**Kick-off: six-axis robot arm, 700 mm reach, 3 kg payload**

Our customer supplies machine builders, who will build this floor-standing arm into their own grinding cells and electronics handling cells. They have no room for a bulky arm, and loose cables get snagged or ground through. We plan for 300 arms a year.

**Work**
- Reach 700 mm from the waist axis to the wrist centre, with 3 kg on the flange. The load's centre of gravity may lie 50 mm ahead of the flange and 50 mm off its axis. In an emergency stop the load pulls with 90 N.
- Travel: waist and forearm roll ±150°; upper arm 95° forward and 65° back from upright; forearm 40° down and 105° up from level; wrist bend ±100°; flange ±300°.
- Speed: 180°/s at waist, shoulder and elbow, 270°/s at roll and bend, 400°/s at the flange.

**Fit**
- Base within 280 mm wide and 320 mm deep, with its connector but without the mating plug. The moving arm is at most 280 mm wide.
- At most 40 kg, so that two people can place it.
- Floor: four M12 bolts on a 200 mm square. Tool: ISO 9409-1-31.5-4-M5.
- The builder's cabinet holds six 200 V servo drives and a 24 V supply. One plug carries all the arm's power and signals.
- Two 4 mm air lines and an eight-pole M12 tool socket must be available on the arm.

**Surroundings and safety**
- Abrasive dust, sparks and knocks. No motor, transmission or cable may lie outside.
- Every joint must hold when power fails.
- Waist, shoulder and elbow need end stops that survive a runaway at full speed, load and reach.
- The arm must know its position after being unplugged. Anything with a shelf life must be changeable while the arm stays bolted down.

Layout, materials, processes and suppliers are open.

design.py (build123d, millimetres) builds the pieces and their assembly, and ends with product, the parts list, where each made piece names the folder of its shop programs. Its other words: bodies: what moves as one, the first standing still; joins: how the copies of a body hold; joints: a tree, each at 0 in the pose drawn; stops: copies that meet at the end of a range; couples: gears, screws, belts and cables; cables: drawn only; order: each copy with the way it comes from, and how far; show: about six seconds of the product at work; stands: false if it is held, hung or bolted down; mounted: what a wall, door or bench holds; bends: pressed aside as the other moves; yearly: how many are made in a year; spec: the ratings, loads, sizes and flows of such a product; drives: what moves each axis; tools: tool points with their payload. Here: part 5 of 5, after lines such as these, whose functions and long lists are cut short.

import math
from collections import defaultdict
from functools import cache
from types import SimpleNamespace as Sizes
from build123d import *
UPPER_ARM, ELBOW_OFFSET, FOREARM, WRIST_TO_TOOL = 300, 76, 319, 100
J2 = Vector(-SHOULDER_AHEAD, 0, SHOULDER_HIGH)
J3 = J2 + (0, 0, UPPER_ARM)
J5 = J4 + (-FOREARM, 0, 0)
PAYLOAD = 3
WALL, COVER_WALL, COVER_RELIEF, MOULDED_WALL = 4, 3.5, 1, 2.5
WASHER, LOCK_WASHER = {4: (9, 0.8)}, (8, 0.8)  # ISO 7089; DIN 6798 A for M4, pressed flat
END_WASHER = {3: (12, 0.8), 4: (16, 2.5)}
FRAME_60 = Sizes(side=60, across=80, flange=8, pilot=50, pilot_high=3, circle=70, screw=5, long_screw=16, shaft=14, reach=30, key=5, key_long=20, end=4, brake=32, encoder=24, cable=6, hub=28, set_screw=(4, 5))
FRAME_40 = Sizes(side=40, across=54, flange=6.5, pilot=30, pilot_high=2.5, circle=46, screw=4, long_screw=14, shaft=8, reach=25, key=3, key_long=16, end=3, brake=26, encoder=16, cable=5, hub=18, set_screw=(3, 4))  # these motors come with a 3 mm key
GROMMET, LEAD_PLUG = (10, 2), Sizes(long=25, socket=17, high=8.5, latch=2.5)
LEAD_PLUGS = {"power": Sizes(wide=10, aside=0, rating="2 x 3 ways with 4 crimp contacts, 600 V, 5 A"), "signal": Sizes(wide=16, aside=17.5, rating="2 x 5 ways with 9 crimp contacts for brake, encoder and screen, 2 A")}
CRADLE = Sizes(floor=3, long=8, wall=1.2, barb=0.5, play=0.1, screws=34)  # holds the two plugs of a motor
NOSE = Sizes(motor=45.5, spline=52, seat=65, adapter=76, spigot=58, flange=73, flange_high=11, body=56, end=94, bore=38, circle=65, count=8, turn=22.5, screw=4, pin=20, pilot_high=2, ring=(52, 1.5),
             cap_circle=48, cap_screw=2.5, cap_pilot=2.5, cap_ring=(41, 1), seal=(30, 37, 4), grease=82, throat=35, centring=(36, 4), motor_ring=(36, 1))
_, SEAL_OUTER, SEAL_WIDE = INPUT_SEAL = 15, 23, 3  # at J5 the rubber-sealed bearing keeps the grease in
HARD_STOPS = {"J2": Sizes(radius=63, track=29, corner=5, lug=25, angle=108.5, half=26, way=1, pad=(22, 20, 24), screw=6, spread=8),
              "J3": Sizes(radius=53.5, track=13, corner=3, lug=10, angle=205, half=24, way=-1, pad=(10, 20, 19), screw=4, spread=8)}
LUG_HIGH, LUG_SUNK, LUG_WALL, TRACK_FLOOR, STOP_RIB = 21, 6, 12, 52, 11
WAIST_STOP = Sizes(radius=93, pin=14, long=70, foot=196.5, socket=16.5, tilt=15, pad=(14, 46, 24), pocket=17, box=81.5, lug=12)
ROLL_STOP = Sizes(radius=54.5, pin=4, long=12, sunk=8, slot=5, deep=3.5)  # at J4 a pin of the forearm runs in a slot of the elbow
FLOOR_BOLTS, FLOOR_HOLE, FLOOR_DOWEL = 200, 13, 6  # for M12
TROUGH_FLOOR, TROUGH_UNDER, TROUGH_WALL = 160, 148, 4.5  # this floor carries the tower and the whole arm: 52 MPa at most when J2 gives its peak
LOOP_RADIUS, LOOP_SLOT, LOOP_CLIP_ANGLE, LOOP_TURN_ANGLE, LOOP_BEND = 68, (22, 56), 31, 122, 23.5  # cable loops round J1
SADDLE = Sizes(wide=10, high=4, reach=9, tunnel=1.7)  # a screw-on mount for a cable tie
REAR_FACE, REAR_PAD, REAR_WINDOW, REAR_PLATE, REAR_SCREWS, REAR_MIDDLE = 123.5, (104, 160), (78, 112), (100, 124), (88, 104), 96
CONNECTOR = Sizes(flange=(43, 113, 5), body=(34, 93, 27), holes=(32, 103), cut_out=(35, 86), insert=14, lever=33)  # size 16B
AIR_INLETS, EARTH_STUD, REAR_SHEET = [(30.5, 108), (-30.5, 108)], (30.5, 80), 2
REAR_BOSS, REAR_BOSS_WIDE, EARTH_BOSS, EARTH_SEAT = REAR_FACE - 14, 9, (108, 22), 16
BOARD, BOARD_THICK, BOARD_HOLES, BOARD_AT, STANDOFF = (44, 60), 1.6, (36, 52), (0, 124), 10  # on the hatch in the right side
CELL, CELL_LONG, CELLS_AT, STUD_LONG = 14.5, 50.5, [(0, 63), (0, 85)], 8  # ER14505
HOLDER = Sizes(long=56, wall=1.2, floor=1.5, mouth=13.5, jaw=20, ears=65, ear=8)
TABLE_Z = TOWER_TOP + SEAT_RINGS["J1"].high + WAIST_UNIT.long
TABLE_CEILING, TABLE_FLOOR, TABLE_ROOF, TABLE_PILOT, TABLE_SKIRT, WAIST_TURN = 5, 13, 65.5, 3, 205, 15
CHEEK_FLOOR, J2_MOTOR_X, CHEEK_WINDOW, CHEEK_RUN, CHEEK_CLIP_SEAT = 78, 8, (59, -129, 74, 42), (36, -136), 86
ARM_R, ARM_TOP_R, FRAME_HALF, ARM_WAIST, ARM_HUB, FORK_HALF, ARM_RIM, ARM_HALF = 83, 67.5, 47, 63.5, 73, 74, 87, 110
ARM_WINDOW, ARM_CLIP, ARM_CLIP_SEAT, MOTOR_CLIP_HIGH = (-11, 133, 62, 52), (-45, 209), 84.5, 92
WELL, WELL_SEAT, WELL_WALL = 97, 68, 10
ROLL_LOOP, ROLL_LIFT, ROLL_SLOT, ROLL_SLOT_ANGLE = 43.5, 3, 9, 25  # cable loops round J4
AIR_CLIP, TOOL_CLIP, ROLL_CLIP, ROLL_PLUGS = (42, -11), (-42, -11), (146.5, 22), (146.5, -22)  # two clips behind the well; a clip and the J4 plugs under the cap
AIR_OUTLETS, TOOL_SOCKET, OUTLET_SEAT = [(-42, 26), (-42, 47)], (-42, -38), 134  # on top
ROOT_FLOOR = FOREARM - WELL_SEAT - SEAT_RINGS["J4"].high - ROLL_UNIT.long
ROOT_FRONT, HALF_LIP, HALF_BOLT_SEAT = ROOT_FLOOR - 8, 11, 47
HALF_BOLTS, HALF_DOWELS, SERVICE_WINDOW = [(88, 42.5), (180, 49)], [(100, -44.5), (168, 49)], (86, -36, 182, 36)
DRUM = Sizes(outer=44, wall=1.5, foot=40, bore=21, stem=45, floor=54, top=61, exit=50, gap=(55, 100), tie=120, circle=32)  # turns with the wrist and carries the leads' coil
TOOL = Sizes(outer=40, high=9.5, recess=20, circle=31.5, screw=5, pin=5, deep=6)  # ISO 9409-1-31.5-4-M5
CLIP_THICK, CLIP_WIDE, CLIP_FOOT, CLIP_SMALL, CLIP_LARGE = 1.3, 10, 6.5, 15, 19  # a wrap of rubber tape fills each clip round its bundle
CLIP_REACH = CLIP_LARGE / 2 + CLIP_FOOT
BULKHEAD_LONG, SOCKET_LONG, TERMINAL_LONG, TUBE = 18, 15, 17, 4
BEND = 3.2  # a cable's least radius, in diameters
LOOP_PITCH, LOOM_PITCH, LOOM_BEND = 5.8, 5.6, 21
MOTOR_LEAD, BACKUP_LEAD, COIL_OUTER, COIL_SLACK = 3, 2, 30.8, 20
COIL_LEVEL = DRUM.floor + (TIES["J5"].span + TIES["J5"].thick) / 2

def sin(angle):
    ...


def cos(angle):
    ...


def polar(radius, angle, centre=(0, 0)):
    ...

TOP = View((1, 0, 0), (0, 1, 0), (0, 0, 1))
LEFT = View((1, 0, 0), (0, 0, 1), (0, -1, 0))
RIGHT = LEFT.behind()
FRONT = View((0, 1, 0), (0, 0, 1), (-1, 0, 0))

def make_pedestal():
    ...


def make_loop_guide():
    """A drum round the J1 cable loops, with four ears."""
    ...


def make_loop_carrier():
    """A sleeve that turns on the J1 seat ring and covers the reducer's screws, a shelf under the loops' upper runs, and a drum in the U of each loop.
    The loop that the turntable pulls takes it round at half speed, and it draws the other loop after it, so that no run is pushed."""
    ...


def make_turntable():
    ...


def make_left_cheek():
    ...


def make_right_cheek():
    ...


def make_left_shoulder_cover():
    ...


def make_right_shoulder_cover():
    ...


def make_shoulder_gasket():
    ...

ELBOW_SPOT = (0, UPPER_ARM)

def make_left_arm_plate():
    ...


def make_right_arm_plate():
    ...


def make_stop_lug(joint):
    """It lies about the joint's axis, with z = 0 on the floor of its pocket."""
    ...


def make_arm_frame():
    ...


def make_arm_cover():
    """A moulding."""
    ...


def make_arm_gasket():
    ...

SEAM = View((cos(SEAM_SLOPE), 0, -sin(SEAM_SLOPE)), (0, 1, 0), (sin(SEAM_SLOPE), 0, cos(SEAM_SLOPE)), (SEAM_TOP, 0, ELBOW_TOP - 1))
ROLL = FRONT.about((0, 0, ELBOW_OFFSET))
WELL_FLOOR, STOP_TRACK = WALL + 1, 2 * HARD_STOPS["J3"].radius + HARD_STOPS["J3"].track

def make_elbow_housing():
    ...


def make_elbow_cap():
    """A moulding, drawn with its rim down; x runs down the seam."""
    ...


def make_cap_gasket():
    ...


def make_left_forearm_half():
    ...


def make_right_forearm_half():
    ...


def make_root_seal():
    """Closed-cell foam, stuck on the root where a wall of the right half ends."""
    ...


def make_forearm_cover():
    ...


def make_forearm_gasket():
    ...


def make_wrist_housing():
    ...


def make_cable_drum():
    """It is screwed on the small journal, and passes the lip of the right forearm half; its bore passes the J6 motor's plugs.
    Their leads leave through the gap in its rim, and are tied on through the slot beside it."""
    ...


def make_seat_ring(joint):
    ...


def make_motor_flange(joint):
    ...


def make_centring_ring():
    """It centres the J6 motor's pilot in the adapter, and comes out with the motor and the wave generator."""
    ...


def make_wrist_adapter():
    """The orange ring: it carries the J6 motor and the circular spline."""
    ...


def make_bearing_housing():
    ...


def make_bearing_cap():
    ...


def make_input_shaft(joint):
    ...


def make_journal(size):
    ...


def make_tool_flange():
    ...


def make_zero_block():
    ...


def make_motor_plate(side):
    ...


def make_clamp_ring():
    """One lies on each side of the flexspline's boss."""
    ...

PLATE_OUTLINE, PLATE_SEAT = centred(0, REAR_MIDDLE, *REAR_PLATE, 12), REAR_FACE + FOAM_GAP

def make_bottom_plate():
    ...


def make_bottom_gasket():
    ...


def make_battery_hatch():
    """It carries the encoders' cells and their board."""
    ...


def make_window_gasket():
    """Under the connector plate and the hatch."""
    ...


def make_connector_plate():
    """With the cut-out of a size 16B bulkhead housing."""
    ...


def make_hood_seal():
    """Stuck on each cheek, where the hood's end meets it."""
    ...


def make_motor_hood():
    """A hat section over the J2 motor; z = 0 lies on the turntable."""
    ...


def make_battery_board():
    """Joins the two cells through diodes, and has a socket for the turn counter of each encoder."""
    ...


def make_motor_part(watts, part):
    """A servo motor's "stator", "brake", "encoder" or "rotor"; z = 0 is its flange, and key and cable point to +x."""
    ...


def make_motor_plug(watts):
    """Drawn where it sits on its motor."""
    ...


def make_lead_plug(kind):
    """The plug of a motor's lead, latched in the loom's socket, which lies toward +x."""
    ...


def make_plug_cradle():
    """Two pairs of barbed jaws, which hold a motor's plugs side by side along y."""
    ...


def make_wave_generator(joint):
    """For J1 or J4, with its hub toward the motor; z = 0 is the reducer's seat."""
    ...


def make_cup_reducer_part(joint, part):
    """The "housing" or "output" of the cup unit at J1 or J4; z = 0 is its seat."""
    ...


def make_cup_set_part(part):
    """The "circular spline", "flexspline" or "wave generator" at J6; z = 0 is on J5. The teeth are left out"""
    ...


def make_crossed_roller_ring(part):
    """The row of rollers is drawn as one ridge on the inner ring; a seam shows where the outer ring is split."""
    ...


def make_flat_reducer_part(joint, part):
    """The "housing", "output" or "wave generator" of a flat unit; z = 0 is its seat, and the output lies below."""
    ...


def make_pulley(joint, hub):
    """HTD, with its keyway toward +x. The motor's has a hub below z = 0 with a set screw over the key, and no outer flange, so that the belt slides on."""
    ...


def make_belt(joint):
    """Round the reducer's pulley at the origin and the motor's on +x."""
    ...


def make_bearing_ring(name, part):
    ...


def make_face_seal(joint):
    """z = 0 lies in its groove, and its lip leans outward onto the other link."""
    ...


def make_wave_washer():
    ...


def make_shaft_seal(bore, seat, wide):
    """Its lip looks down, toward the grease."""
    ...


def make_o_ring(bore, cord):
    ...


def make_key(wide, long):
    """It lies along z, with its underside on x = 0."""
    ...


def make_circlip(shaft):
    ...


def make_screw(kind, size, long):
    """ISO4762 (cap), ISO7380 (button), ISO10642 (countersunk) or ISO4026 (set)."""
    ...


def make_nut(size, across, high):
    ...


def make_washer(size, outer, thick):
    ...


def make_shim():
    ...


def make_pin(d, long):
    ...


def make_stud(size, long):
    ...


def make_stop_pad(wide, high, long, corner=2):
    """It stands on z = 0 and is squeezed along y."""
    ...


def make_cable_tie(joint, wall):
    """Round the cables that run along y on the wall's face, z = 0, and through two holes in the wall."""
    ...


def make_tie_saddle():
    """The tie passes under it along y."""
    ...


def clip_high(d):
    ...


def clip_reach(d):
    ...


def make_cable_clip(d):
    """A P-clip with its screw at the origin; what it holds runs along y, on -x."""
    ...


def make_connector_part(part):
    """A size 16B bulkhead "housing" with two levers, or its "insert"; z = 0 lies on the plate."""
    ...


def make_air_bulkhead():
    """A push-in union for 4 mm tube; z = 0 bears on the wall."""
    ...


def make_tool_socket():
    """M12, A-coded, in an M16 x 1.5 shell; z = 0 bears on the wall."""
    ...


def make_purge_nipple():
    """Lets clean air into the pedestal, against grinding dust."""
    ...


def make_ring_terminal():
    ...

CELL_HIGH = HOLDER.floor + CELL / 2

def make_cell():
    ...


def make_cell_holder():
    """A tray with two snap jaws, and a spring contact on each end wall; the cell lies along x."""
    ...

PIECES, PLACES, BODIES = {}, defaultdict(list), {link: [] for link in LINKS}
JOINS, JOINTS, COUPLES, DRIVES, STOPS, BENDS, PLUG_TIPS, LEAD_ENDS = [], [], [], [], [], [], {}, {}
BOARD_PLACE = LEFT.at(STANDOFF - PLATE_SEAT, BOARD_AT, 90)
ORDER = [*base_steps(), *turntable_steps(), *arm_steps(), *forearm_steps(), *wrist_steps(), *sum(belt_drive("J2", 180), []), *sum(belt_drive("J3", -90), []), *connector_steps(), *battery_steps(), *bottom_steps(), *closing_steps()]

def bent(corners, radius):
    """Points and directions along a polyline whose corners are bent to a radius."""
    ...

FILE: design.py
def beside(corners, offset):
    """The polyline that runs beside another, starting at an offset from it."""
    corners = [Vector(corner) for corner in corners]
    ways = [(b - a).normalized() for a, b in zip(corners, corners[1:])]
    line = [corners[0] + offset]
    for corner, before, after in zip(corners[1:], ways, ways[1:] + ways[-1:]):
        line.append(line[-1] + before * ((corner - line[-1]).dot(before + after) / before.dot(before + after)))
    return line


def rolling_loop(view, radius, start, way, levels, bend, gap, seat=(0, 0)):
    """Out of a slot, round the joint on the fixed side, through a U, and back on the moving side; seat is a cable's place in the loop."""
    (low, high), turn, r = levels, radius * math.radians(LOOP_TURN_ANGLE) + (levels[1] - levels[0]) / 2, radius + seat[0]
    line = beside([(gap, low - bend - 1), (gap, low), (turn, low), (turn, high), (gap, high), (gap, high + bend + 1)], Vector(seat[1], 0))
    half = (line[3] - line[2]).length / 2
    centre = (line[2] + line[3]) / 2 - (half, 0)
    u_turn = [(centre + polar(half, angle), Vector(polar(1, angle + 90))) for angle in range(-90, 91, 30)]
    flat = bent(line[:3], bend - seat[1])[:-1] + u_turn + bent(line[3:], bend - seat[1])[1:]
    run = []
    for (point, heading), (following, _) in zip(flat, flat[1:] + flat[-1:]):
        steps = math.ceil((following - point).length / (radius / 2)) if abs(following.Y - point.Y) < 1e-6 and following is not point else 1
        for k in range(steps):
            angle = start + way * math.degrees((point.X + (following.X - point.X) * k / steps) / radius)
            along = view.u * -sin(angle) + view.v * cos(angle)
            run.append((view.point(point.Y, polar(r, angle)), (along * (way * heading.X * r / radius) + view.eye * heading.Y).normalized()))
    return run[:len(run) // 2], run[len(run) // 2:]


def on(body, run):
    return [[body, [round(v, 2) for v in point], [round(v, 4) for v in way]] for point, way in run]


def ahead(stop, by):
    return stop[0] + stop[1] * by


# The loom from the turntable to the elbow: right cheek, J2 journal, arm frame, right arm bay, J3 journal.
LOOM_INSIDE, LOOM_WINDOW, CHEEK_BAY, ARM_BAY = FRAME_HALF - 3, (ARM_CLIP[0] + CLIP_REACH, ARM_WINDOW[1] - 4), CHEEK_CLIP_SEAT + clip_high(CLIP_LARGE), ARM_CLIP_SEAT + clip_high(CLIP_LARGE)
LOOM_UNDER_TRACK = TRACK_FLOOR - WALL - CLIP_LARGE / 2
LOOM = [RIGHT.about(J2).point(level, spot) for level, spot in (
    (LOOM_INSIDE, CHEEK_RUN), (CHEEK_BAY, CHEEK_RUN), (CHEEK_BAY, (0, 0)), (LOOM_UNDER_TRACK, (0, 0)), (LOOM_UNDER_TRACK, (LOOM_WINDOW[0], LOOM_WINDOW[1] / 2)), (LOOM_INSIDE, LOOM_WINDOW),
    (ARM_BAY, LOOM_WINDOW), (ARM_BAY, (LOOM_WINDOW[0], ARM_CLIP[1] + 2 * CLIP_WIDE)), (ARM_BAY, ELBOW_SPOT), (LOOM_INSIDE, ELBOW_SPOT))]
WAIST_LEVELS = TROUGH_FLOOR + SADDLE.high + LOOP_PITCH + 0.2, TABLE_Z + TABLE_CEILING - clip_high(CLIP_SMALL)
ROLL_LEVELS = WELL_SEAT + ROLL_LIFT, FOREARM - ROOT_FLOOR - ROLL_LIFT
INSERT_BACK = PLATE_SEAT + REAR_SHEET - CONNECTOR.insert


def cable(d, finish, start, side, loop_seat, loom_angle, end):
    """From the connector plate through the J1 loop on one side and along the loom; end gives the rest of the way."""
    bend, seat = BEND * d, [LOOP_PITCH / 2 * k for k in loop_seat]
    fixed, moving = rolling_loop(TOP, LOOP_RADIUS, 180, -side, WAIST_LEVELS, LOOP_BEND, LOOP_PITCH + 0.2, seat)
    start, foot, wide = Vector(start), fixed[0][0], side * (FRAME_60.across / 2 + 6 + seat[0])
    level = foot.Z - 28 + seat[1]
    base = bent([start, start - (22, 0, 0), (FRAME_60.across / 2, wide, level), (-FRAME_60.across / 2, wide, level), (foot.X, foot.Y, level), foot], bend)
    u, v = polar(LOOM_PITCH, loom_angle) if loom_angle is not None else (0, 0)
    loom = beside(LOOM, Vector(u, 0, v))
    return {"d": d, "finish": finish, "through": on("base", base[:-1] + fixed[:-3]) + on("loop carrier", fixed[-3:] + moving[:4]) + on("shoulder", moving[4:-1]) + end(moving[-1][0], loom, bend)}


def to_plug(joint, lead):
    return [ahead(PLUG_TIPS[joint], lead), PLUG_TIPS[joint][0]]


def across_shoulder(head, loom, rest, bend):
    """From the J1 loop to the upper arm; rest are the corners beyond the J2 journal."""
    chamber = bent([head, (head.X, head.Y, loom[0].Z), loom[0] - (0, 3, 0), loom[1]], bend)
    return on("shoulder", chamber[1:-1] + bent(loom[:4], LOOM_BEND)[1:-1]) + on("upper arm", bent(loom[2:4] + rest, LOOM_BEND)[1:-1])


def to_shoulder_motor(head, loom, bend):
    return on("shoulder", bent([head, (head.X, head.Y, PLUG_TIPS["J2"][0].Z), *to_plug("J2", 24)], bend)[1:])


def to_elbow_motor(head, loom, bend):
    return across_shoulder(head, loom, [loom[3] + (0, 0, 32), *to_plug("J3", 48)], bend) + on("upper arm", [(PLUG_TIPS["J3"][0], -PLUG_TIPS["J3"][1])])


def in_elbow(corners, further=()):
    def end(head, loom, bend):
        run = bent([loom[-2], loom[-1], *corners], bend)[1:]
        return across_shoulder(head, loom, loom[4:], bend) + on("elbow", run[:-1] if further else run) + list(further)
    return end


def through_roll(side, rest):
    """Through the J4 loop on one side into the forearm."""
    bend = BEND * FRAME_40.cable
    fixed, moving = rolling_loop(ROLL.about(J3), ROLL_LOOP, -90, side, ROLL_LEVELS, bend, FRAME_40.cable / 2 + 0.3)
    foot = fixed[0][0]
    return in_elbow([foot + (25, 0, 0), foot], on("elbow", fixed) + on("forearm", moving[:-1]) + rest(moving[-1][0], bend))


def to_lead_plug(joint, kind, way, lead):
    """The last two corners of a loom (way 1) or of a motor's lead (way -1)."""
    return [ahead(LEAD_ENDS[joint, kind], way * (LEAD_PLUG.long / 2 + by)) for by in (lead, 0)]


def to_roll_plug(kind):
    """From the J3 journal through the clip under the cap."""
    seam, (u, v) = SEAM.about(J3), ROLL_CLIP
    return in_elbow([*[seam.point(clip_high(SMALL), (u - clip_reach(SMALL), v + by)) for by in (22, -9)], *to_lead_plug("J4", kind, 1, 5)])


def to_forearm_plug(joint, side, kind):
    """Through a J4 loop, and out of the motor's room at the rear end of its window."""
    def rest(head, bend):
        last, rise = to_lead_plug(joint, kind, 1, 5), J5.X + SERVICE_WINDOW[2] - 8
        top = (rise, last[0].Y, J5.Z - side * (SERVICE_WINDOW[3] - 6) + 3)
        return on("forearm", bent([head, (head.X - bend - 1, head.Y, head.Z), top, *last], bend)[1:])
    return through_roll(side, rest)


def motor_lead(body, corners):
    return {"d": MOTOR_LEAD, "finish": SERVO, "through": on(body, bent(corners, BEND * MOTOR_LEAD))}


def roll_lead(kind, side):
    start, last = [point - (0, side * (MOTOR_LEAD / 2 + 0.3), 0) for point in to_plug("J4", 13 - 2 * side)[::-1]], to_lead_plug("J4", kind, -1, 12 + 2 * side)
    return motor_lead("elbow", [*start, SEAM.about(J3).point(CRADLE.floor + LEAD_PLUG.high / 2, (ROLL_PLUGS[0] - 38 - 2 * side, last[0].Y)), *last])


def bend_lead(kind, side):
    start, last = [point + (0, 0, side * (MOTOR_LEAD / 2 + 0.3)) for point in to_plug("J5", 13 + 2 * side)[::-1]], to_lead_plug("J5", kind, -1, 16.5 + 2 * side)
    return motor_lead("forearm", start + last)


def wrist_lead(kind, side):
    """Out of the J6 motor and the drum, through the tie, one and a half turns round the drum with a slack bight aft, and on to its plug. J5 winds and unwinds this coil."""
    right, aside, bend, tip = RIGHT.about(J5), side * (MOTOR_LEAD / 2 + 0.1), BEND * MOTOR_LEAD, PLUG_TIPS["J6"][0].Y
    reach = bend + MOTOR_LEAD / 2
    level, inner, first = COIL_LEVEL - aside, math.hypot(reach, bend) + bend, DRUM.exit + math.degrees(math.atan2(bend, reach))
    spot = lambda radius, angle: right.point(level, polar(radius, angle))
    flat = lambda angle: right.u * cos(angle) + right.v * sin(angle)
    run = bent([right.point(tip, polar(aside, DRUM.exit)), spot(aside, DRUM.exit), spot(reach, DRUM.exit)], reach - aside)[:-1]
    centre = spot(inner - bend, first)
    run += [(centre + flat(angle) * bend, flat(angle + 90)) for angle in (DRUM.exit - 90 + (first - DRUM.exit + 90) * k / 3 for k in (1, 2, 3))]
    coil = lambda angle: spot(inner + (COIL_OUTER - inner) * (angle - first) / (630 - first) + COIL_SLACK * max(cos(angle), 0) ** 2, angle)
    turns = [(coil(angle), (coil(angle + 1) - coil(angle - 1)).normalized()) for angle in range(DRUM.tie, 631, 30)]
    return {"d": MOTOR_LEAD, "finish": SERVO, "through": on("wrist", run + turns[:1]) + on("forearm", turns[1:] + [(to_lead_plug("J6", kind, -1, 0)[1], right.u)])}


def to_elbow_top(spot, long, clip, d, aside=0):
    """Round the track of the J3 stop, through a clip of diameter d behind the well, and up to a fitting."""
    behind, top, (u, v) = ROLL.about(J3).behind(), TOP.about(J3), clip
    level, held = WELL_WALL - WELL_SEAT + clip_high(d) + aside, u + math.copysign(clip_reach(d), u)
    below = [(u - 2, v - 54 + aside), (u - 2, v - 32)] if u > 0 else [(held, v - 40)]
    return in_elbow([*[behind.point(level, at) for at in (*below, *[(held, v - 9)] * (u > 0), (held, v + 10))], top.point(OUTLET_SEAT - long - 7, spot), top.point(OUTLET_SEAT - long, spot)])


def lead(d, finish, corners):
    return {"d": d, "finish": finish, "through": on("base", bent(corners, BEND * d))}


def pole(u, v):
    return INSERT_BACK, u, REAR_MIDDLE + v


def inlet(spot):
    return PLATE_SEAT + REAR_SHEET - BULKHEAD_LONG, *spot


CELL_PLUGS, ENCODER_PLUGS, PLUG_HIGH = [(-13, 8), (-13, -8)], [(12, 8 * k - 20) for k in range(6)], 7  # on the battery board
LARGE, SMALL, SERVO = FRAME_60.cable, FRAME_40.cable, "orange rubber"
POLES = {"J1": (0, -32), "J2": (7, 32), "J3": (-7, 26), "J4": (7, 20), "J5": (-7, 10), "J6": (7, 3)}  # where each motor's cores gather behind the insert


def board_plug(spot, above=0):
    return (BOARD_PLACE * Pos(*spot, BOARD_THICK + PLUG_HIGH + above)).position


def cell_lead(spot, way, plug):
    end, over = LEFT.point(CELL_HIGH + 3 - PLATE_SEAT, (way * HOLDER.long / 2, spot[1])), board_plug(plug, 9)
    return lead(1.6, "red plastic", [end, end + (6 * way, 0, 0), (end.X + 6 * way, over.Y, end.Z), over, board_plug(plug)])


def backup_lead(plug, loom):
    """An encoder's battery pair: from the board into the sleeve of its motor's loom behind the insert, and on inside it to the plug."""
    joins = Vector(loom["through"][0][1]) - (4, 0, 0)
    run = bent([board_plug(plug), board_plug(plug, 30 - plug[1] / 2), (joins.X - 15, 48, joins.Z), (joins.X, 19, joins.Z), joins, joins - (7, 0, 0)], BEND * BACKUP_LEAD)
    return {"d": BACKUP_LEAD, "finish": "black rubber", "through": on("base", run[:-1]) + loom["through"][1:]}


EARTH_END = FRONT.point(LOCK_WASHER[1] + 2.2 - PLATE_SEAT, (EARTH_STUD[0], EARTH_STUD[1] - TERMINAL_LONG))
BOND_END, BOND_POLE = TOP.point(EARTH_SEAT - LOCK_WASHER[1] - 2.2, (EARTH_BOSS[0] - TERMINAL_LONG, EARTH_BOSS[1])), Vector(pole(10, -38))
MOTOR_LOOMS = [
    lead(LARGE, SERVO, [pole(*POLES["J1"]), Vector(pole(*POLES["J1"])) - (22, 0, 0), *to_plug("J1", 45)]),
    cable(LARGE, SERVO, pole(*POLES["J2"]), 1, (1, 1), None, to_shoulder_motor),
    cable(LARGE, SERVO, pole(*POLES["J3"]), -1, (-1, 1), 0, to_elbow_motor),
]
# The signal cores of J4 to J6 run in their motors' sleeves, and branch off to their own plugs.
POWER_LOOMS, SIGNAL_LOOMS = [[cable(SMALL, SERVO, pole(*POLES["J4"]), 1, (-1, 1), 120, to_roll_plug(kind)),
                              cable(SMALL, SERVO, pole(*POLES["J5"]), -1, (1, 1), 60, to_forearm_plug("J5", -1, kind)),
                              cable(SMALL, SERVO, pole(*POLES["J6"]), 1, (1, -1), 180, to_forearm_plug("J6", 1, kind))] for kind in LEAD_PLUGS]
CABLES = [
    *MOTOR_LOOMS, *POWER_LOOMS, *[{**loom, "d": MOTOR_LEAD} for loom in SIGNAL_LOOMS],
    *[run(kind, side) for run in (roll_lead, bend_lead, wrist_lead) for kind, side in zip(LEAD_PLUGS, (1, -1))],
    cable(TUBE, "black rubber", pole(-7, -3), -1, (1, -1), None, to_elbow_top(TOOL_SOCKET, SOCKET_LONG, TOOL_CLIP, TUBE)),
    cable(TUBE, "blue plastic", inlet(AIR_INLETS[0]), 1, (-1, -1), 240, to_elbow_top(AIR_OUTLETS[0], BULKHEAD_LONG, AIR_CLIP, 2 * TUBE, TUBE / 2)),
    cable(TUBE, "blue plastic", inlet(AIR_INLETS[1]), -1, (-1, -1), 300, to_elbow_top(AIR_OUTLETS[1], BULKHEAD_LONG, AIR_CLIP, 2 * TUBE, -TUBE / 2)),
    cell_lead(CELLS_AT[0], -1, CELL_PLUGS[0]), cell_lead(CELLS_AT[1], 1, CELL_PLUGS[1]),
    *[backup_lead(plug, loom) for plug, loom in zip(ENCODER_PLUGS, MOTOR_LOOMS + SIGNAL_LOOMS)],
    lead(3, "#7ab800 plastic", [EARTH_END, EARTH_END - (0, 0, 11), EARTH_END - (28, 0, 11), Vector(pole(8, -22)) - (16, 0, 0), pole(8, -22)]),
    lead(3, "#7ab800 plastic", [BOND_END, BOND_END - (14, 0, 0), (BOND_END.X - 14, BOND_POLE.Y, BOND_POLE.Z), BOND_POLE]),
]

if __name__ == "__main__":
    assembly = Compound(children=[
        *[place * make_pedestal() for place in PLACES["Pedestal"]],  # Pedestal
        *[place * make_turntable() for place in PLACES["Turntable"]],  # Turntable
        *[place * make_motor_hood() for place in PLACES["Motor hood"]],  # Motor hood
        *[place * make_left_cheek() for place in PLACES["Left cheek"]],  # Left cheek
        *[place * make_right_cheek() for place in PLACES["Right cheek"]],  # Right cheek
        *[place * make_left_arm_plate() for place in PLACES["Left arm plate"]],  # Left arm plate
        *[place * make_right_arm_plate() for place in PLACES["Right arm plate"]],  # Right arm plate
        *[place * make_arm_frame() for place in PLACES["Arm frame"]],  # Arm frame
        *[place * make_elbow_housing() for place in PLACES["Elbow housing"]],  # Elbow housing
        *[place * make_input_shaft("J2") for place in PLACES["J2 input shaft"]],  # J2 input shaft
        *[place * make_input_shaft("J3") for place in PLACES["J3 input shaft"]],  # J3 input shaft
        *[place * make_journal("large") for place in PLACES["Large journal"]],  # Large journal
        *[place * make_left_forearm_half() for place in PLACES["Left forearm half"]],  # Left forearm half
        *[place * make_right_forearm_half() for place in PLACES["Right forearm half"]],  # Right forearm half
        *[place * make_motor_plate(40) for place in PLACES["Motor plate 40"]],  # Motor plate 40
        *[place * make_input_shaft("J5") for place in PLACES["J5 input shaft"]],  # J5 input shaft
        *[place * make_wrist_housing() for place in PLACES["Wrist housing"]],  # Wrist housing
        *[place * make_journal("small") for place in PLACES["Small journal"]],  # Small journal
        *[place * make_tool_flange() for place in PLACES["Tool flange"]],  # Tool flange
        *[place * make_motor_plate(60) for place in PLACES["Motor plate 60"]],  # Motor plate 60
        *[place * make_connector_plate() for place in PLACES["Connector plate"]],  # Connector plate
        *[place * make_bottom_plate() for place in PLACES["Bottom plate"]],  # Bottom plate
        *[place * make_battery_board() for place in PLACES["Battery board"]],  # Battery board

        *[place * make_zero_block() for place in PLACES["Zero block"]],  # Zero block
        *[place * make_shoulder_gasket() for place in PLACES["Shoulder gasket"]],  # Shoulder gasket
        *[place * make_left_shoulder_cover() for place in PLACES["Left shoulder cover"]],  # Left shoulder cover
        *[place * make_right_shoulder_cover() for place in PLACES["Right shoulder cover"]],  # Right shoulder cover
        *[place * make_arm_gasket() for place in PLACES["Arm gasket"]],  # Arm gasket
        *[place * make_arm_cover() for place in PLACES["Arm cover"]],  # Arm cover
        *[place * make_forearm_gasket() for place in PLACES["Forearm gasket"]],  # Forearm gasket
        *[place * make_forearm_cover() for place in PLACES["Forearm cover"]],  # Forearm cover
        *[place * make_cap_gasket() for place in PLACES["Cap gasket"]],  # Cap gasket
        *[place * make_elbow_cap() for place in PLACES["Elbow cap"]],  # Elbow cap
        *[place * make_seat_ring("J1") for place in PLACES["J1 seat ring"]],  # J1 seat ring
        *[place * make_motor_flange("J1") for place in PLACES["J1 motor flange"]],  # J1 motor flange
        *[place * make_loop_guide() for place in PLACES["Loop guide"]],  # Loop guide
        *[place * make_loop_carrier() for place in PLACES["Loop carrier"]],  # Loop carrier
        *[place * make_plug_cradle() for place in PLACES["Plug cradle"]],  # Plug cradle
        *[place * make_root_seal() for place in PLACES["Root seal"]],  # Root seal
        *[place * make_centring_ring() for place in PLACES["J6 centring ring"]],  # J6 centring ring
        *[place * make_hood_seal() for place in PLACES["Hood seal"]],  # Hood seal
        *[place * make_stop_lug("J2") for place in PLACES["J2 stop lug"]],  # J2 stop lug
        *[place * make_stop_lug("J3") for place in PLACES["J3 stop lug"]],  # J3 stop lug
        *[place * make_seat_ring("J4") for place in PLACES["J4 seat ring"]],  # J4 seat ring
        *[place * make_motor_flange("J4") for place in PLACES["J4 motor flange"]],  # J4 motor flange
        *[place * make_cable_drum() for place in PLACES["Cable drum"]],  # Cable drum
        *[place * make_wrist_adapter() for place in PLACES["J6 motor adapter"]],  # J6 motor adapter
        *[place * make_bearing_housing() for place in PLACES["J6 bearing housing"]],  # J6 bearing housing
        *[place * make_bearing_cap() for place in PLACES["J6 bearing cap"]],  # J6 bearing cap
        *[place * make_clamp_ring() for place in PLACES["Clamp ring"]],  # Clamp ring
        *[place * make_battery_hatch() for place in PLACES["Battery hatch"]],  # Battery hatch
        *[place * make_window_gasket() for place in PLACES["Window gasket"]],  # Window gasket
        *[place * make_bottom_gasket() for place in PLACES["Bottom gasket"]],  # Bottom gasket
        *[place * make_air_bulkhead() for place in PLACES["Air bulkhead"]],  # Air bulkhead
        *[place * make_nut(12, 14, 3) for place in PLACES["Bulkhead nut"]],  # Bulkhead nut
        *[place * make_cable_clip(4) for place in PLACES["Cable clip 4"]],  # Cable clip 4
        *[place * make_cable_clip(5) for place in PLACES["Cable clip 5"]],  # Cable clip 5
        *[place * make_cable_clip(6) for place in PLACES["Cable clip 6"]],  # Cable clip 6
        *[place * make_cable_clip(8) for place in PLACES["Cable clip 8"]],  # Cable clip 8
        *[place * make_cable_clip(15) for place in PLACES["Cable clip 15"]],  # Cable clip 15
        *[place * make_cable_clip(19) for place in PLACES["Cable clip 19"]],  # Cable clip 19
        *[place * make_connector_part("housing") for place in PLACES["Connector housing"]],  # Connector housing
        *[place * make_connector_part("insert") for place in PLACES["Connector insert"]],  # Connector insert
        *[place * make_ring_terminal() for place in PLACES["Earth terminal"]],  # Earth terminal
        *[place * make_cell() for place in PLACES["Encoder cell"]],  # Encoder cell
        *[place * make_belt("J2") for place in PLACES["J2 belt"]],  # J2 belt
        *[place * make_pulley("J2", True) for place in PLACES["J2 motor pulley"]],  # J2 motor pulley
        *[place * make_flat_reducer_part("J2", "output") for place in PLACES["J2 reducer flexspline"]],  # J2 reducer flexspline
        *[place * make_flat_reducer_part("J2", "housing") for place in PLACES["J2 reducer housing"]],  # J2 reducer housing
        *[place * make_pulley("J2", False) for place in PLACES["J2 reducer pulley"]],  # J2 reducer pulley
        *[place * make_flat_reducer_part("J2", "wave generator") for place in PLACES["J2 reducer wave generator"]],  # J2 reducer wave generator
        *[place * make_belt("J3") for place in PLACES["J3 belt"]],  # J3 belt
        *[place * make_pulley("J3", True) for place in PLACES["J3 motor pulley"]],  # J3 motor pulley
        *[place * make_flat_reducer_part("J3", "output") for place in PLACES["J3 reducer flexspline"]],  # J3 reducer flexspline
        *[place * make_flat_reducer_part("J3", "housing") for place in PLACES["J3 reducer housing"]],  # J3 reducer housing
        *[place * make_pulley("J3", False) for place in PLACES["J3 reducer pulley"]],  # J3 reducer pulley
        *[place * make_flat_reducer_part("J3", "wave generator") for place in PLACES["J3 reducer wave generator"]],  # J3 reducer wave generator
        *[place * make_belt("J5") for place in PLACES["J5 belt"]],  # J5 belt
        *[place * make_pulley("J5", True) for place in PLACES["J5 motor pulley"]],  # J5 motor pulley
        *[place * make_flat_reducer_part("J5", "output") for place in PLACES["J5 reducer flexspline"]],  # J5 reducer flexspline
        *[place * make_flat_reducer_part("J5", "housing") for place in PLACES["J5 reducer housing"]],  # J5 reducer housing
        *[place * make_pulley("J5", False) for place in PLACES["J5 reducer pulley"]],  # J5 reducer pulley
        *[place * make_flat_reducer_part("J5", "wave generator") for place in PLACES["J5 reducer wave generator"]],  # J5 reducer wave generator
        *[place * make_wave_washer() for place in PLACES["Large wave washer"]],  # Large wave washer
        *[place * make_purge_nipple() for place in PLACES["Purge nipple"]],  # Purge nipple
        *[place * make_motor_part(50, "brake") for place in PLACES["Servo 50 W brake"]],  # Servo 50 W brake
        *[place * make_motor_part(50, "encoder") for place in PLACES["Servo 50 W encoder"]],  # Servo 50 W encoder
        *[place * make_motor_part(50, "rotor") for place in PLACES["Servo 50 W rotor"]],  # Servo 50 W rotor
        *[place * make_motor_part(50, "stator") for place in PLACES["Servo 50 W stator"]],  # Servo 50 W stator
        *[place * make_motor_part(100, "brake") for place in PLACES["Servo 100 W brake"]],  # Servo 100 W brake
        *[place * make_motor_part(100, "encoder") for place in PLACES["Servo 100 W encoder"]],  # Servo 100 W encoder
        *[place * make_motor_part(100, "rotor") for place in PLACES["Servo 100 W rotor"]],  # Servo 100 W rotor
        *[place * make_motor_part(100, "stator") for place in PLACES["Servo 100 W stator"]],  # Servo 100 W stator
        *[place * make_motor_part(200, "brake") for place in PLACES["Servo 200 W brake"]],  # Servo 200 W brake
        *[place * make_motor_part(200, "encoder") for place in PLACES["Servo 200 W encoder"]],  # Servo 200 W encoder
        *[place * make_motor_part(200, "rotor") for place in PLACES["Servo 200 W rotor"]],  # Servo 200 W rotor
        *[place * make_motor_part(200, "stator") for place in PLACES["Servo 200 W stator"]],  # Servo 200 W stator
        *[place * make_motor_part(400, "brake") for place in PLACES["Servo 400 W brake"]],  # Servo 400 W brake
        *[place * make_motor_part(400, "encoder") for place in PLACES["Servo 400 W encoder"]],  # Servo 400 W encoder
        *[place * make_motor_part(400, "rotor") for place in PLACES["Servo 400 W rotor"]],  # Servo 400 W rotor
        *[place * make_motor_part(400, "stator") for place in PLACES["Servo 400 W stator"]],  # Servo 400 W stator
        *[place * make_shaft_seal(*INPUT_SEAL) for place in PLACES["Shaft seal"]],  # Shaft seal
        *[place * make_shaft_seal(*NOSE.seal) for place in PLACES["J6 lip seal"]],  # J6 lip seal
        *[place * make_shim() for place in PLACES["J6 shim"]],  # J6 shim
        *[place * make_nut(3, 5.5, STANDOFF) for place in PLACES["Standoff"]],  # Standoff
        *[place * make_tool_socket() for place in PLACES["Tool socket"]],  # Tool socket
        *[place * make_cable_tie("J1", 0) for place in PLACES["Cable tie J1 base"]],  # Cable tie J1 base
        *[place * make_cable_tie("J4", WELL_FLOOR) for place in PLACES["Cable tie J4 elbow"]],  # Cable tie J4 elbow
        *[place * make_cable_tie("J4", ROOT_FLOOR - ROOT_FRONT) for place in PLACES["Cable tie J4 forearm"]],  # Cable tie J4 forearm
        *[place * make_cable_tie("J5", DRUM.wall + 0.1) for place in PLACES["Cable tie J5 wrist"]],  # Cable tie J5 wrist
        *[place * make_tie_saddle() for place in PLACES["Tie saddle"]],  # Tie saddle
        *[place * make_stud(3, STUD_LONG) for place in PLACES["Clinch stud"]],  # Clinch stud
        *[place * make_cell_holder() for place in PLACES["Cell holder"]],  # Cell holder
        *[place * make_face_seal("J1") for place in PLACES["J1 face seal"]],  # J1 face seal
        *[place * make_face_seal("J4") for place in PLACES["J4 face seal"]],  # J4 face seal
        *[place * make_cup_reducer_part("J1", "output") for place in PLACES["J1 reducer flexspline"]],  # J1 reducer flexspline
        *[place * make_cup_reducer_part("J1", "housing") for place in PLACES["J1 reducer housing"]],  # J1 reducer housing
        *[place * make_wave_generator("J1") for place in PLACES["J1 reducer wave generator"]],  # J1 reducer wave generator
        *[place * make_cup_reducer_part("J4", "output") for place in PLACES["J4 reducer flexspline"]],  # J4 reducer flexspline
        *[place * make_cup_reducer_part("J4", "housing") for place in PLACES["J4 reducer housing"]],  # J4 reducer housing
        *[place * make_wave_generator("J4") for place in PLACES["J4 reducer wave generator"]],  # J4 reducer wave generator
        *[place * make_cup_set_part("circular spline") for place in PLACES["J6 reducer circular spline"]],  # J6 reducer circular spline
        *[place * make_cup_set_part("flexspline") for place in PLACES["J6 reducer flexspline"]],  # J6 reducer flexspline
        *[place * make_cup_set_part("wave generator") for place in PLACES["J6 reducer wave generator"]],  # J6 reducer wave generator
        *[place * make_crossed_roller_ring("inner") for place in PLACES["J6 bearing inner ring"]],  # J6 bearing inner ring
        *[place * make_crossed_roller_ring("outer") for place in PLACES["J6 bearing outer ring"]],  # J6 bearing outer ring
        *[place * make_motor_plug(200) for place in PLACES["Servo 200 W plug"]],  # Servo 200 W plug
        *[place * make_motor_plug(400) for place in PLACES["Servo 400 W plug"]],  # Servo 400 W plug
        *[place * make_lead_plug("power") for place in PLACES["Motor power plug"]],  # Motor power plug
        *[place * make_lead_plug("signal") for place in PLACES["Motor signal plug"]],  # Motor signal plug
        *[place * make_pin(WAIST_STOP.pin, WAIST_STOP.long) for place in PLACES["Stop pin 14x70"]],  # Stop pin 14x70
        *[place * make_pin(ROLL_STOP.pin, ROLL_STOP.long) for place in PLACES["Stop pin 4x12"]],  # Stop pin 4x12
        *[place * make_stop_pad(*WAIST_STOP.pad, 4) for place in PLACES["J1 stop pad"]],  # J1 stop pad
        *[place * make_stop_pad(*HARD_STOPS["J2"].pad) for place in PLACES["J2 stop pad"]],  # J2 stop pad
        *[place * make_stop_pad(*HARD_STOPS["J3"].pad) for place in PLACES["J3 stop pad"]],  # J3 stop pad
        *[place * make_washer(4, *LOCK_WASHER) for place in PLACES["Serrated washer M4"]],  # Serrated washer M4
        *[place * make_bearing_ring("6902", "inner") for place in PLACES["Bearing 6902 inner ring"]],  # Bearing 6902 inner ring
        *[place * make_bearing_ring("6902", "outer") for place in PLACES["Bearing 6902 outer ring"]],  # Bearing 6902 outer ring
        *[place * make_nut(3, 5.5, 2.4) for place in PLACES["Nut M3"]],  # Nut M3
        *[place * make_bearing_ring("686", "inner") for place in PLACES["Bearing 686 inner ring"]],  # Bearing 686 inner ring
        *[place * make_bearing_ring("686", "outer") for place in PLACES["Bearing 686 outer ring"]],  # Bearing 686 outer ring
        *[place * make_bearing_ring("6800", "inner") for place in PLACES["Bearing 6800 inner ring"]],  # Bearing 6800 inner ring
        *[place * make_bearing_ring("6800", "outer") for place in PLACES["Bearing 6800 outer ring"]],  # Bearing 6800 outer ring
        *[place * make_bearing_ring("6801", "inner") for place in PLACES["Bearing 6801 inner ring"]],  # Bearing 6801 inner ring
        *[place * make_bearing_ring("6801", "outer") for place in PLACES["Bearing 6801 outer ring"]],  # Bearing 6801 outer ring
        *[place * make_bearing_ring("6802", "inner") for place in PLACES["Bearing 6802 inner ring"]],  # Bearing 6802 inner ring
        *[place * make_bearing_ring("6802", "outer") for place in PLACES["Bearing 6802 outer ring"]],  # Bearing 6802 outer ring
        *[place * make_bearing_ring("6808", "inner") for place in PLACES["Bearing 6808 inner ring"]],  # Bearing 6808 inner ring
        *[place * make_bearing_ring("6808", "outer") for place in PLACES["Bearing 6808 outer ring"]],  # Bearing 6808 outer ring
        *[place * make_circlip(8) for place in PLACES["Circlip 8"]],  # Circlip 8
        *[place * make_circlip(14) for place in PLACES["Circlip 14"]],  # Circlip 14
        *[place * make_washer(3, *END_WASHER[3]) for place in PLACES["End washer M3"]],  # End washer M3
        *[place * make_washer(4, *END_WASHER[4]) for place in PLACES["End washer M4"]],  # End washer M4
        *[place * make_key(2, 6) for place in PLACES["Key 2x6"]],  # Key 2x6
        *[place * make_key(3, 16) for place in PLACES["Key 3x16"]],  # Key 3x16
        *[place * make_key(4, 10) for place in PLACES["Key 4x10"]],  # Key 4x10
        *[place * make_key(4, 12) for place in PLACES["Key 4x12"]],  # Key 4x12
        *[place * make_key(5, 10) for place in PLACES["Key 5x10"]],  # Key 5x10
        *[place * make_key(5, 20) for place in PLACES["Key 5x20"]],  # Key 5x20
        *[place * make_nut(4, 7, 3.2) for place in PLACES["Nut M4"]],  # Nut M4
        *[place * make_washer(4, *WASHER[4]) for place in PLACES["Washer M4"]],  # Washer M4
        *[place * make_screw("ISO7380", 3, 6) for place in PLACES["Button screw M3x6"]],  # Button screw M3x6
        *[place * make_screw("ISO7380", 3, 8) for place in PLACES["Button screw M3x8"]],  # Button screw M3x8
        *[place * make_screw("ISO7380", 3, 10) for place in PLACES["Button screw M3x10"]],  # Button screw M3x10
        *[place * make_screw("ISO7380", 4, 8) for place in PLACES["Button screw M4x8"]],  # Button screw M4x8
        *[place * make_screw("ISO7380", 4, 10) for place in PLACES["Button screw M4x10"]],  # Button screw M4x10
        *[place * make_screw("ISO4762", 2.5, 8) for place in PLACES["Cap screw M2.5x8"]],  # Cap screw M2.5x8
        *[place * make_screw("ISO4762", 2.5, 10) for place in PLACES["Cap screw M2.5x10"]],  # Cap screw M2.5x10
        *[place * make_screw("ISO4762", 3, 8) for place in PLACES["Cap screw M3x8"]],  # Cap screw M3x8
        *[place * make_screw("ISO4762", 3, 10) for place in PLACES["Cap screw M3x10"]],  # Cap screw M3x10
        *[place * make_screw("ISO4762", 3, 12) for place in PLACES["Cap screw M3x12"]],  # Cap screw M3x12
        *[place * make_screw("ISO4762", 3, 14) for place in PLACES["Cap screw M3x14"]],  # Cap screw M3x14
        *[place * make_screw("ISO4762", 4, 10) for place in PLACES["Cap screw M4x10"]],  # Cap screw M4x10
        *[place * make_screw("ISO4762", 4, 12) for place in PLACES["Cap screw M4x12"]],  # Cap screw M4x12
        *[place * make_screw("ISO4762", 4, 14) for place in PLACES["Cap screw M4x14"]],  # Cap screw M4x14
        *[place * make_screw("ISO4762", 4, 16) for place in PLACES["Cap screw M4x16"]],  # Cap screw M4x16
        *[place * make_screw("ISO4762", 4, 20) for place in PLACES["Cap screw M4x20"]],  # Cap screw M4x20
        *[place * make_screw("ISO4762", 4, 25) for place in PLACES["Cap screw M4x25"]],  # Cap screw M4x25
        *[place * make_screw("ISO4762", 4, 30) for place in PLACES["Cap screw M4x30"]],  # Cap screw M4x30
        *[place * make_screw("ISO4762", 4, 40) for place in PLACES["Cap screw M4x40"]],  # Cap screw M4x40
        *[place * make_screw("ISO4762", 5, 14) for place in PLACES["Cap screw M5x14"]],  # Cap screw M5x14
        *[place * make_screw("ISO4762", 5, 16) for place in PLACES["Cap screw M5x16"]],  # Cap screw M5x16
        *[place * make_screw("ISO4762", 5, 20) for place in PLACES["Cap screw M5x20"]],  # Cap screw M5x20
        *[place * make_screw("ISO4762", 6, 16) for place in PLACES["Cap screw M6x16"]],  # Cap screw M6x16
        *[place * make_screw("ISO4762", 6, 20) for place in PLACES["Cap screw M6x20"]],  # Cap screw M6x20
        *[place * make_screw("ISO10642", 3, 10) for place in PLACES["Countersunk screw M3x10"]],  # Countersunk screw M3x10
        *[place * make_o_ring(14, 1.5) for place in PLACES["O-ring 14x1.5"]],  # O-ring 14x1.5
        *[place * make_o_ring(36, 1) for place in PLACES["O-ring 36x1"]],  # O-ring 36x1
        *[place * make_o_ring(41, 1) for place in PLACES["O-ring 41x1"]],  # O-ring 41x1
        *[place * make_o_ring(52, 1.5) for place in PLACES["O-ring 52x1.5"]],  # O-ring 52x1.5
        *[place * make_o_ring(54, 1.5) for place in PLACES["O-ring 54x1.5"]],  # O-ring 54x1.5
        *[place * make_o_ring(56, 1.5) for place in PLACES["O-ring 56x1.5"]],  # O-ring 56x1.5
        *[place * make_o_ring(64, 1.5) for place in PLACES["O-ring 64x1.5"]],  # O-ring 64x1.5
        *[place * make_o_ring(73, 1.5) for place in PLACES["O-ring 73x1.5"]],  # O-ring 73x1.5
        *[place * make_o_ring(89, 1.5) for place in PLACES["O-ring 89x1.5"]],  # O-ring 89x1.5
        *[place * make_pin(3, 8) for place in PLACES["Pin 3x8"]],  # Pin 3x8
        *[place * make_pin(3, 10) for place in PLACES["Pin 3x10"]],  # Pin 3x10
        *[place * make_pin(3, 14) for place in PLACES["Pin 3x14"]],  # Pin 3x14
        *[place * make_pin(3, 20) for place in PLACES["Pin 3x20"]],  # Pin 3x20
        *[place * make_pin(5, 14) for place in PLACES["Pin 5x14"]],  # Pin 5x14
        *[place * make_screw("ISO4026", 3, 4) for place in PLACES["Set screw M3x4"]],  # Set screw M3x4
        *[place * make_screw("ISO4026", 4, 5) for place in PLACES["Set screw M4x5"]],  # Set screw M4x5
    ])

product = {
    "name": "Six-axis industrial robot arm",
    "yearly": 300,
    "pieces": PIECES,
    "bodies": BODIES,
    "joins": JOINS,
    "joints": sorted(JOINTS, key=lambda joint: joint["name"]),
    "stops": STOPS,
    "bends": BENDS,
    "couples": COUPLES,
    "drives": sorted(DRIVES, key=lambda drive: drive["joint"]),
    "tools": [{"on": "Tool flange-1", "at": list(J5 - (WRIST_TO_TOOL, 0, 0)), "payload_kg": PAYLOAD}],
    # The controller stands in its own cabinet on 220 V single-phase, 10 A; its two-channel stop circuit cuts the drives and the brake supply.
    # Rails at the base connector (72 poles, 250 V, 10 A each):
    #   200 V three-phase from six servo drives: J1 and J2 2.8 A (8.4 peak), J3 1.6 A (4.8), J4 and J5 1.1 A (3.3), J6 0.6 A (1.8).
    #   Each drive limits its current to the peak torque of its reducer.
    #   24 V, 2 A from the cabinet's supply, one switched output to each brake, 0.3 A each.
    #   5 V, 0.1 A and a serial pair from each drive to its encoder.
    #   24 V, 2 A and six signals to the tool socket.
    #   Earth: one lead to the stud on the connector plate, one to the pedestal, and a core in each motor's cable, which earths the link that the motor is screwed to
    #   through a passivated plate, or flange and ring, on seats that are left bare of paint.
    #   That is 6 x 10 + 8 + 2 = 70 poles; the screens end on the connector's housing.
    # 3.6 V from the two cells keeps the turn counts. It takes no pole: the battery board has six outputs, and the pair from each joins one motor's loom inside the pedestal and runs in it to the encoder.
    # A motor's cable is a loom of fine-stranded thin-wall single cores in a braided sleeve, with no jacket: four of 0.75 mm2 (J1 to J3) or 0.5 mm2 for
    # the phases and earth, two of 0.2 mm2 for the brake, and three pairs of 0.1 mm2 for the encoder, the serial one screened. No core is over 1.5 mm thick,
    # so each rolls on 30 of its diameters at J1, 14 at J4 and 20 at J5.
    # Cables in order: the looms to the plugs of J1 to J6; the signal cores (brake, encoder) of J4 to J6; the power and signal leads of these three motors; the tool cable; two air lines;
    # two cell leads; six back-up pairs; the two earth leads. Each cable is clipped or tied between the last joint that it crosses and its plug.
    "cables": CABLES,
    "order": ORDER,
    "show": [{"move": {"J1": -60, "J2": 50, "J3": 10, "J5": -50}, "seconds": 1.4},
             {"move": {"J2": 62, "J3": 12, "J5": -40, "J6": 180}, "seconds": 0.8},
             {"move": {"J1": 20, "J2": 0, "J3": 30, "J4": 90, "J5": 30}, "seconds": 1.2},
             {"move": {"J1": 115, "J2": 40, "J3": 15, "J4": -85, "J5": 65, "J6": -180}, "seconds": 1.4},
             {"move": {"J1": 0, "J2": 0, "J3": 0, "J4": 0, "J5": 0, "J6": 0}, "seconds": 1.4}],
    "stands": False,
    "mounted": ["Pedestal-1"],
    "spec": {"grams": 28000,
             "volts": 200, "mates": [["Tool flange-1", f"PCD {TOOL.circle}"], ["Pedestal-1", f"holes {FLOOR_BOLTS}"]],
             "loads": [{"on": "Tool flange-1", "newtons": 30 * PAYLOAD, "way": [0, 0, -1]}]},  # the payload in an emergency stop, at 3 g
}
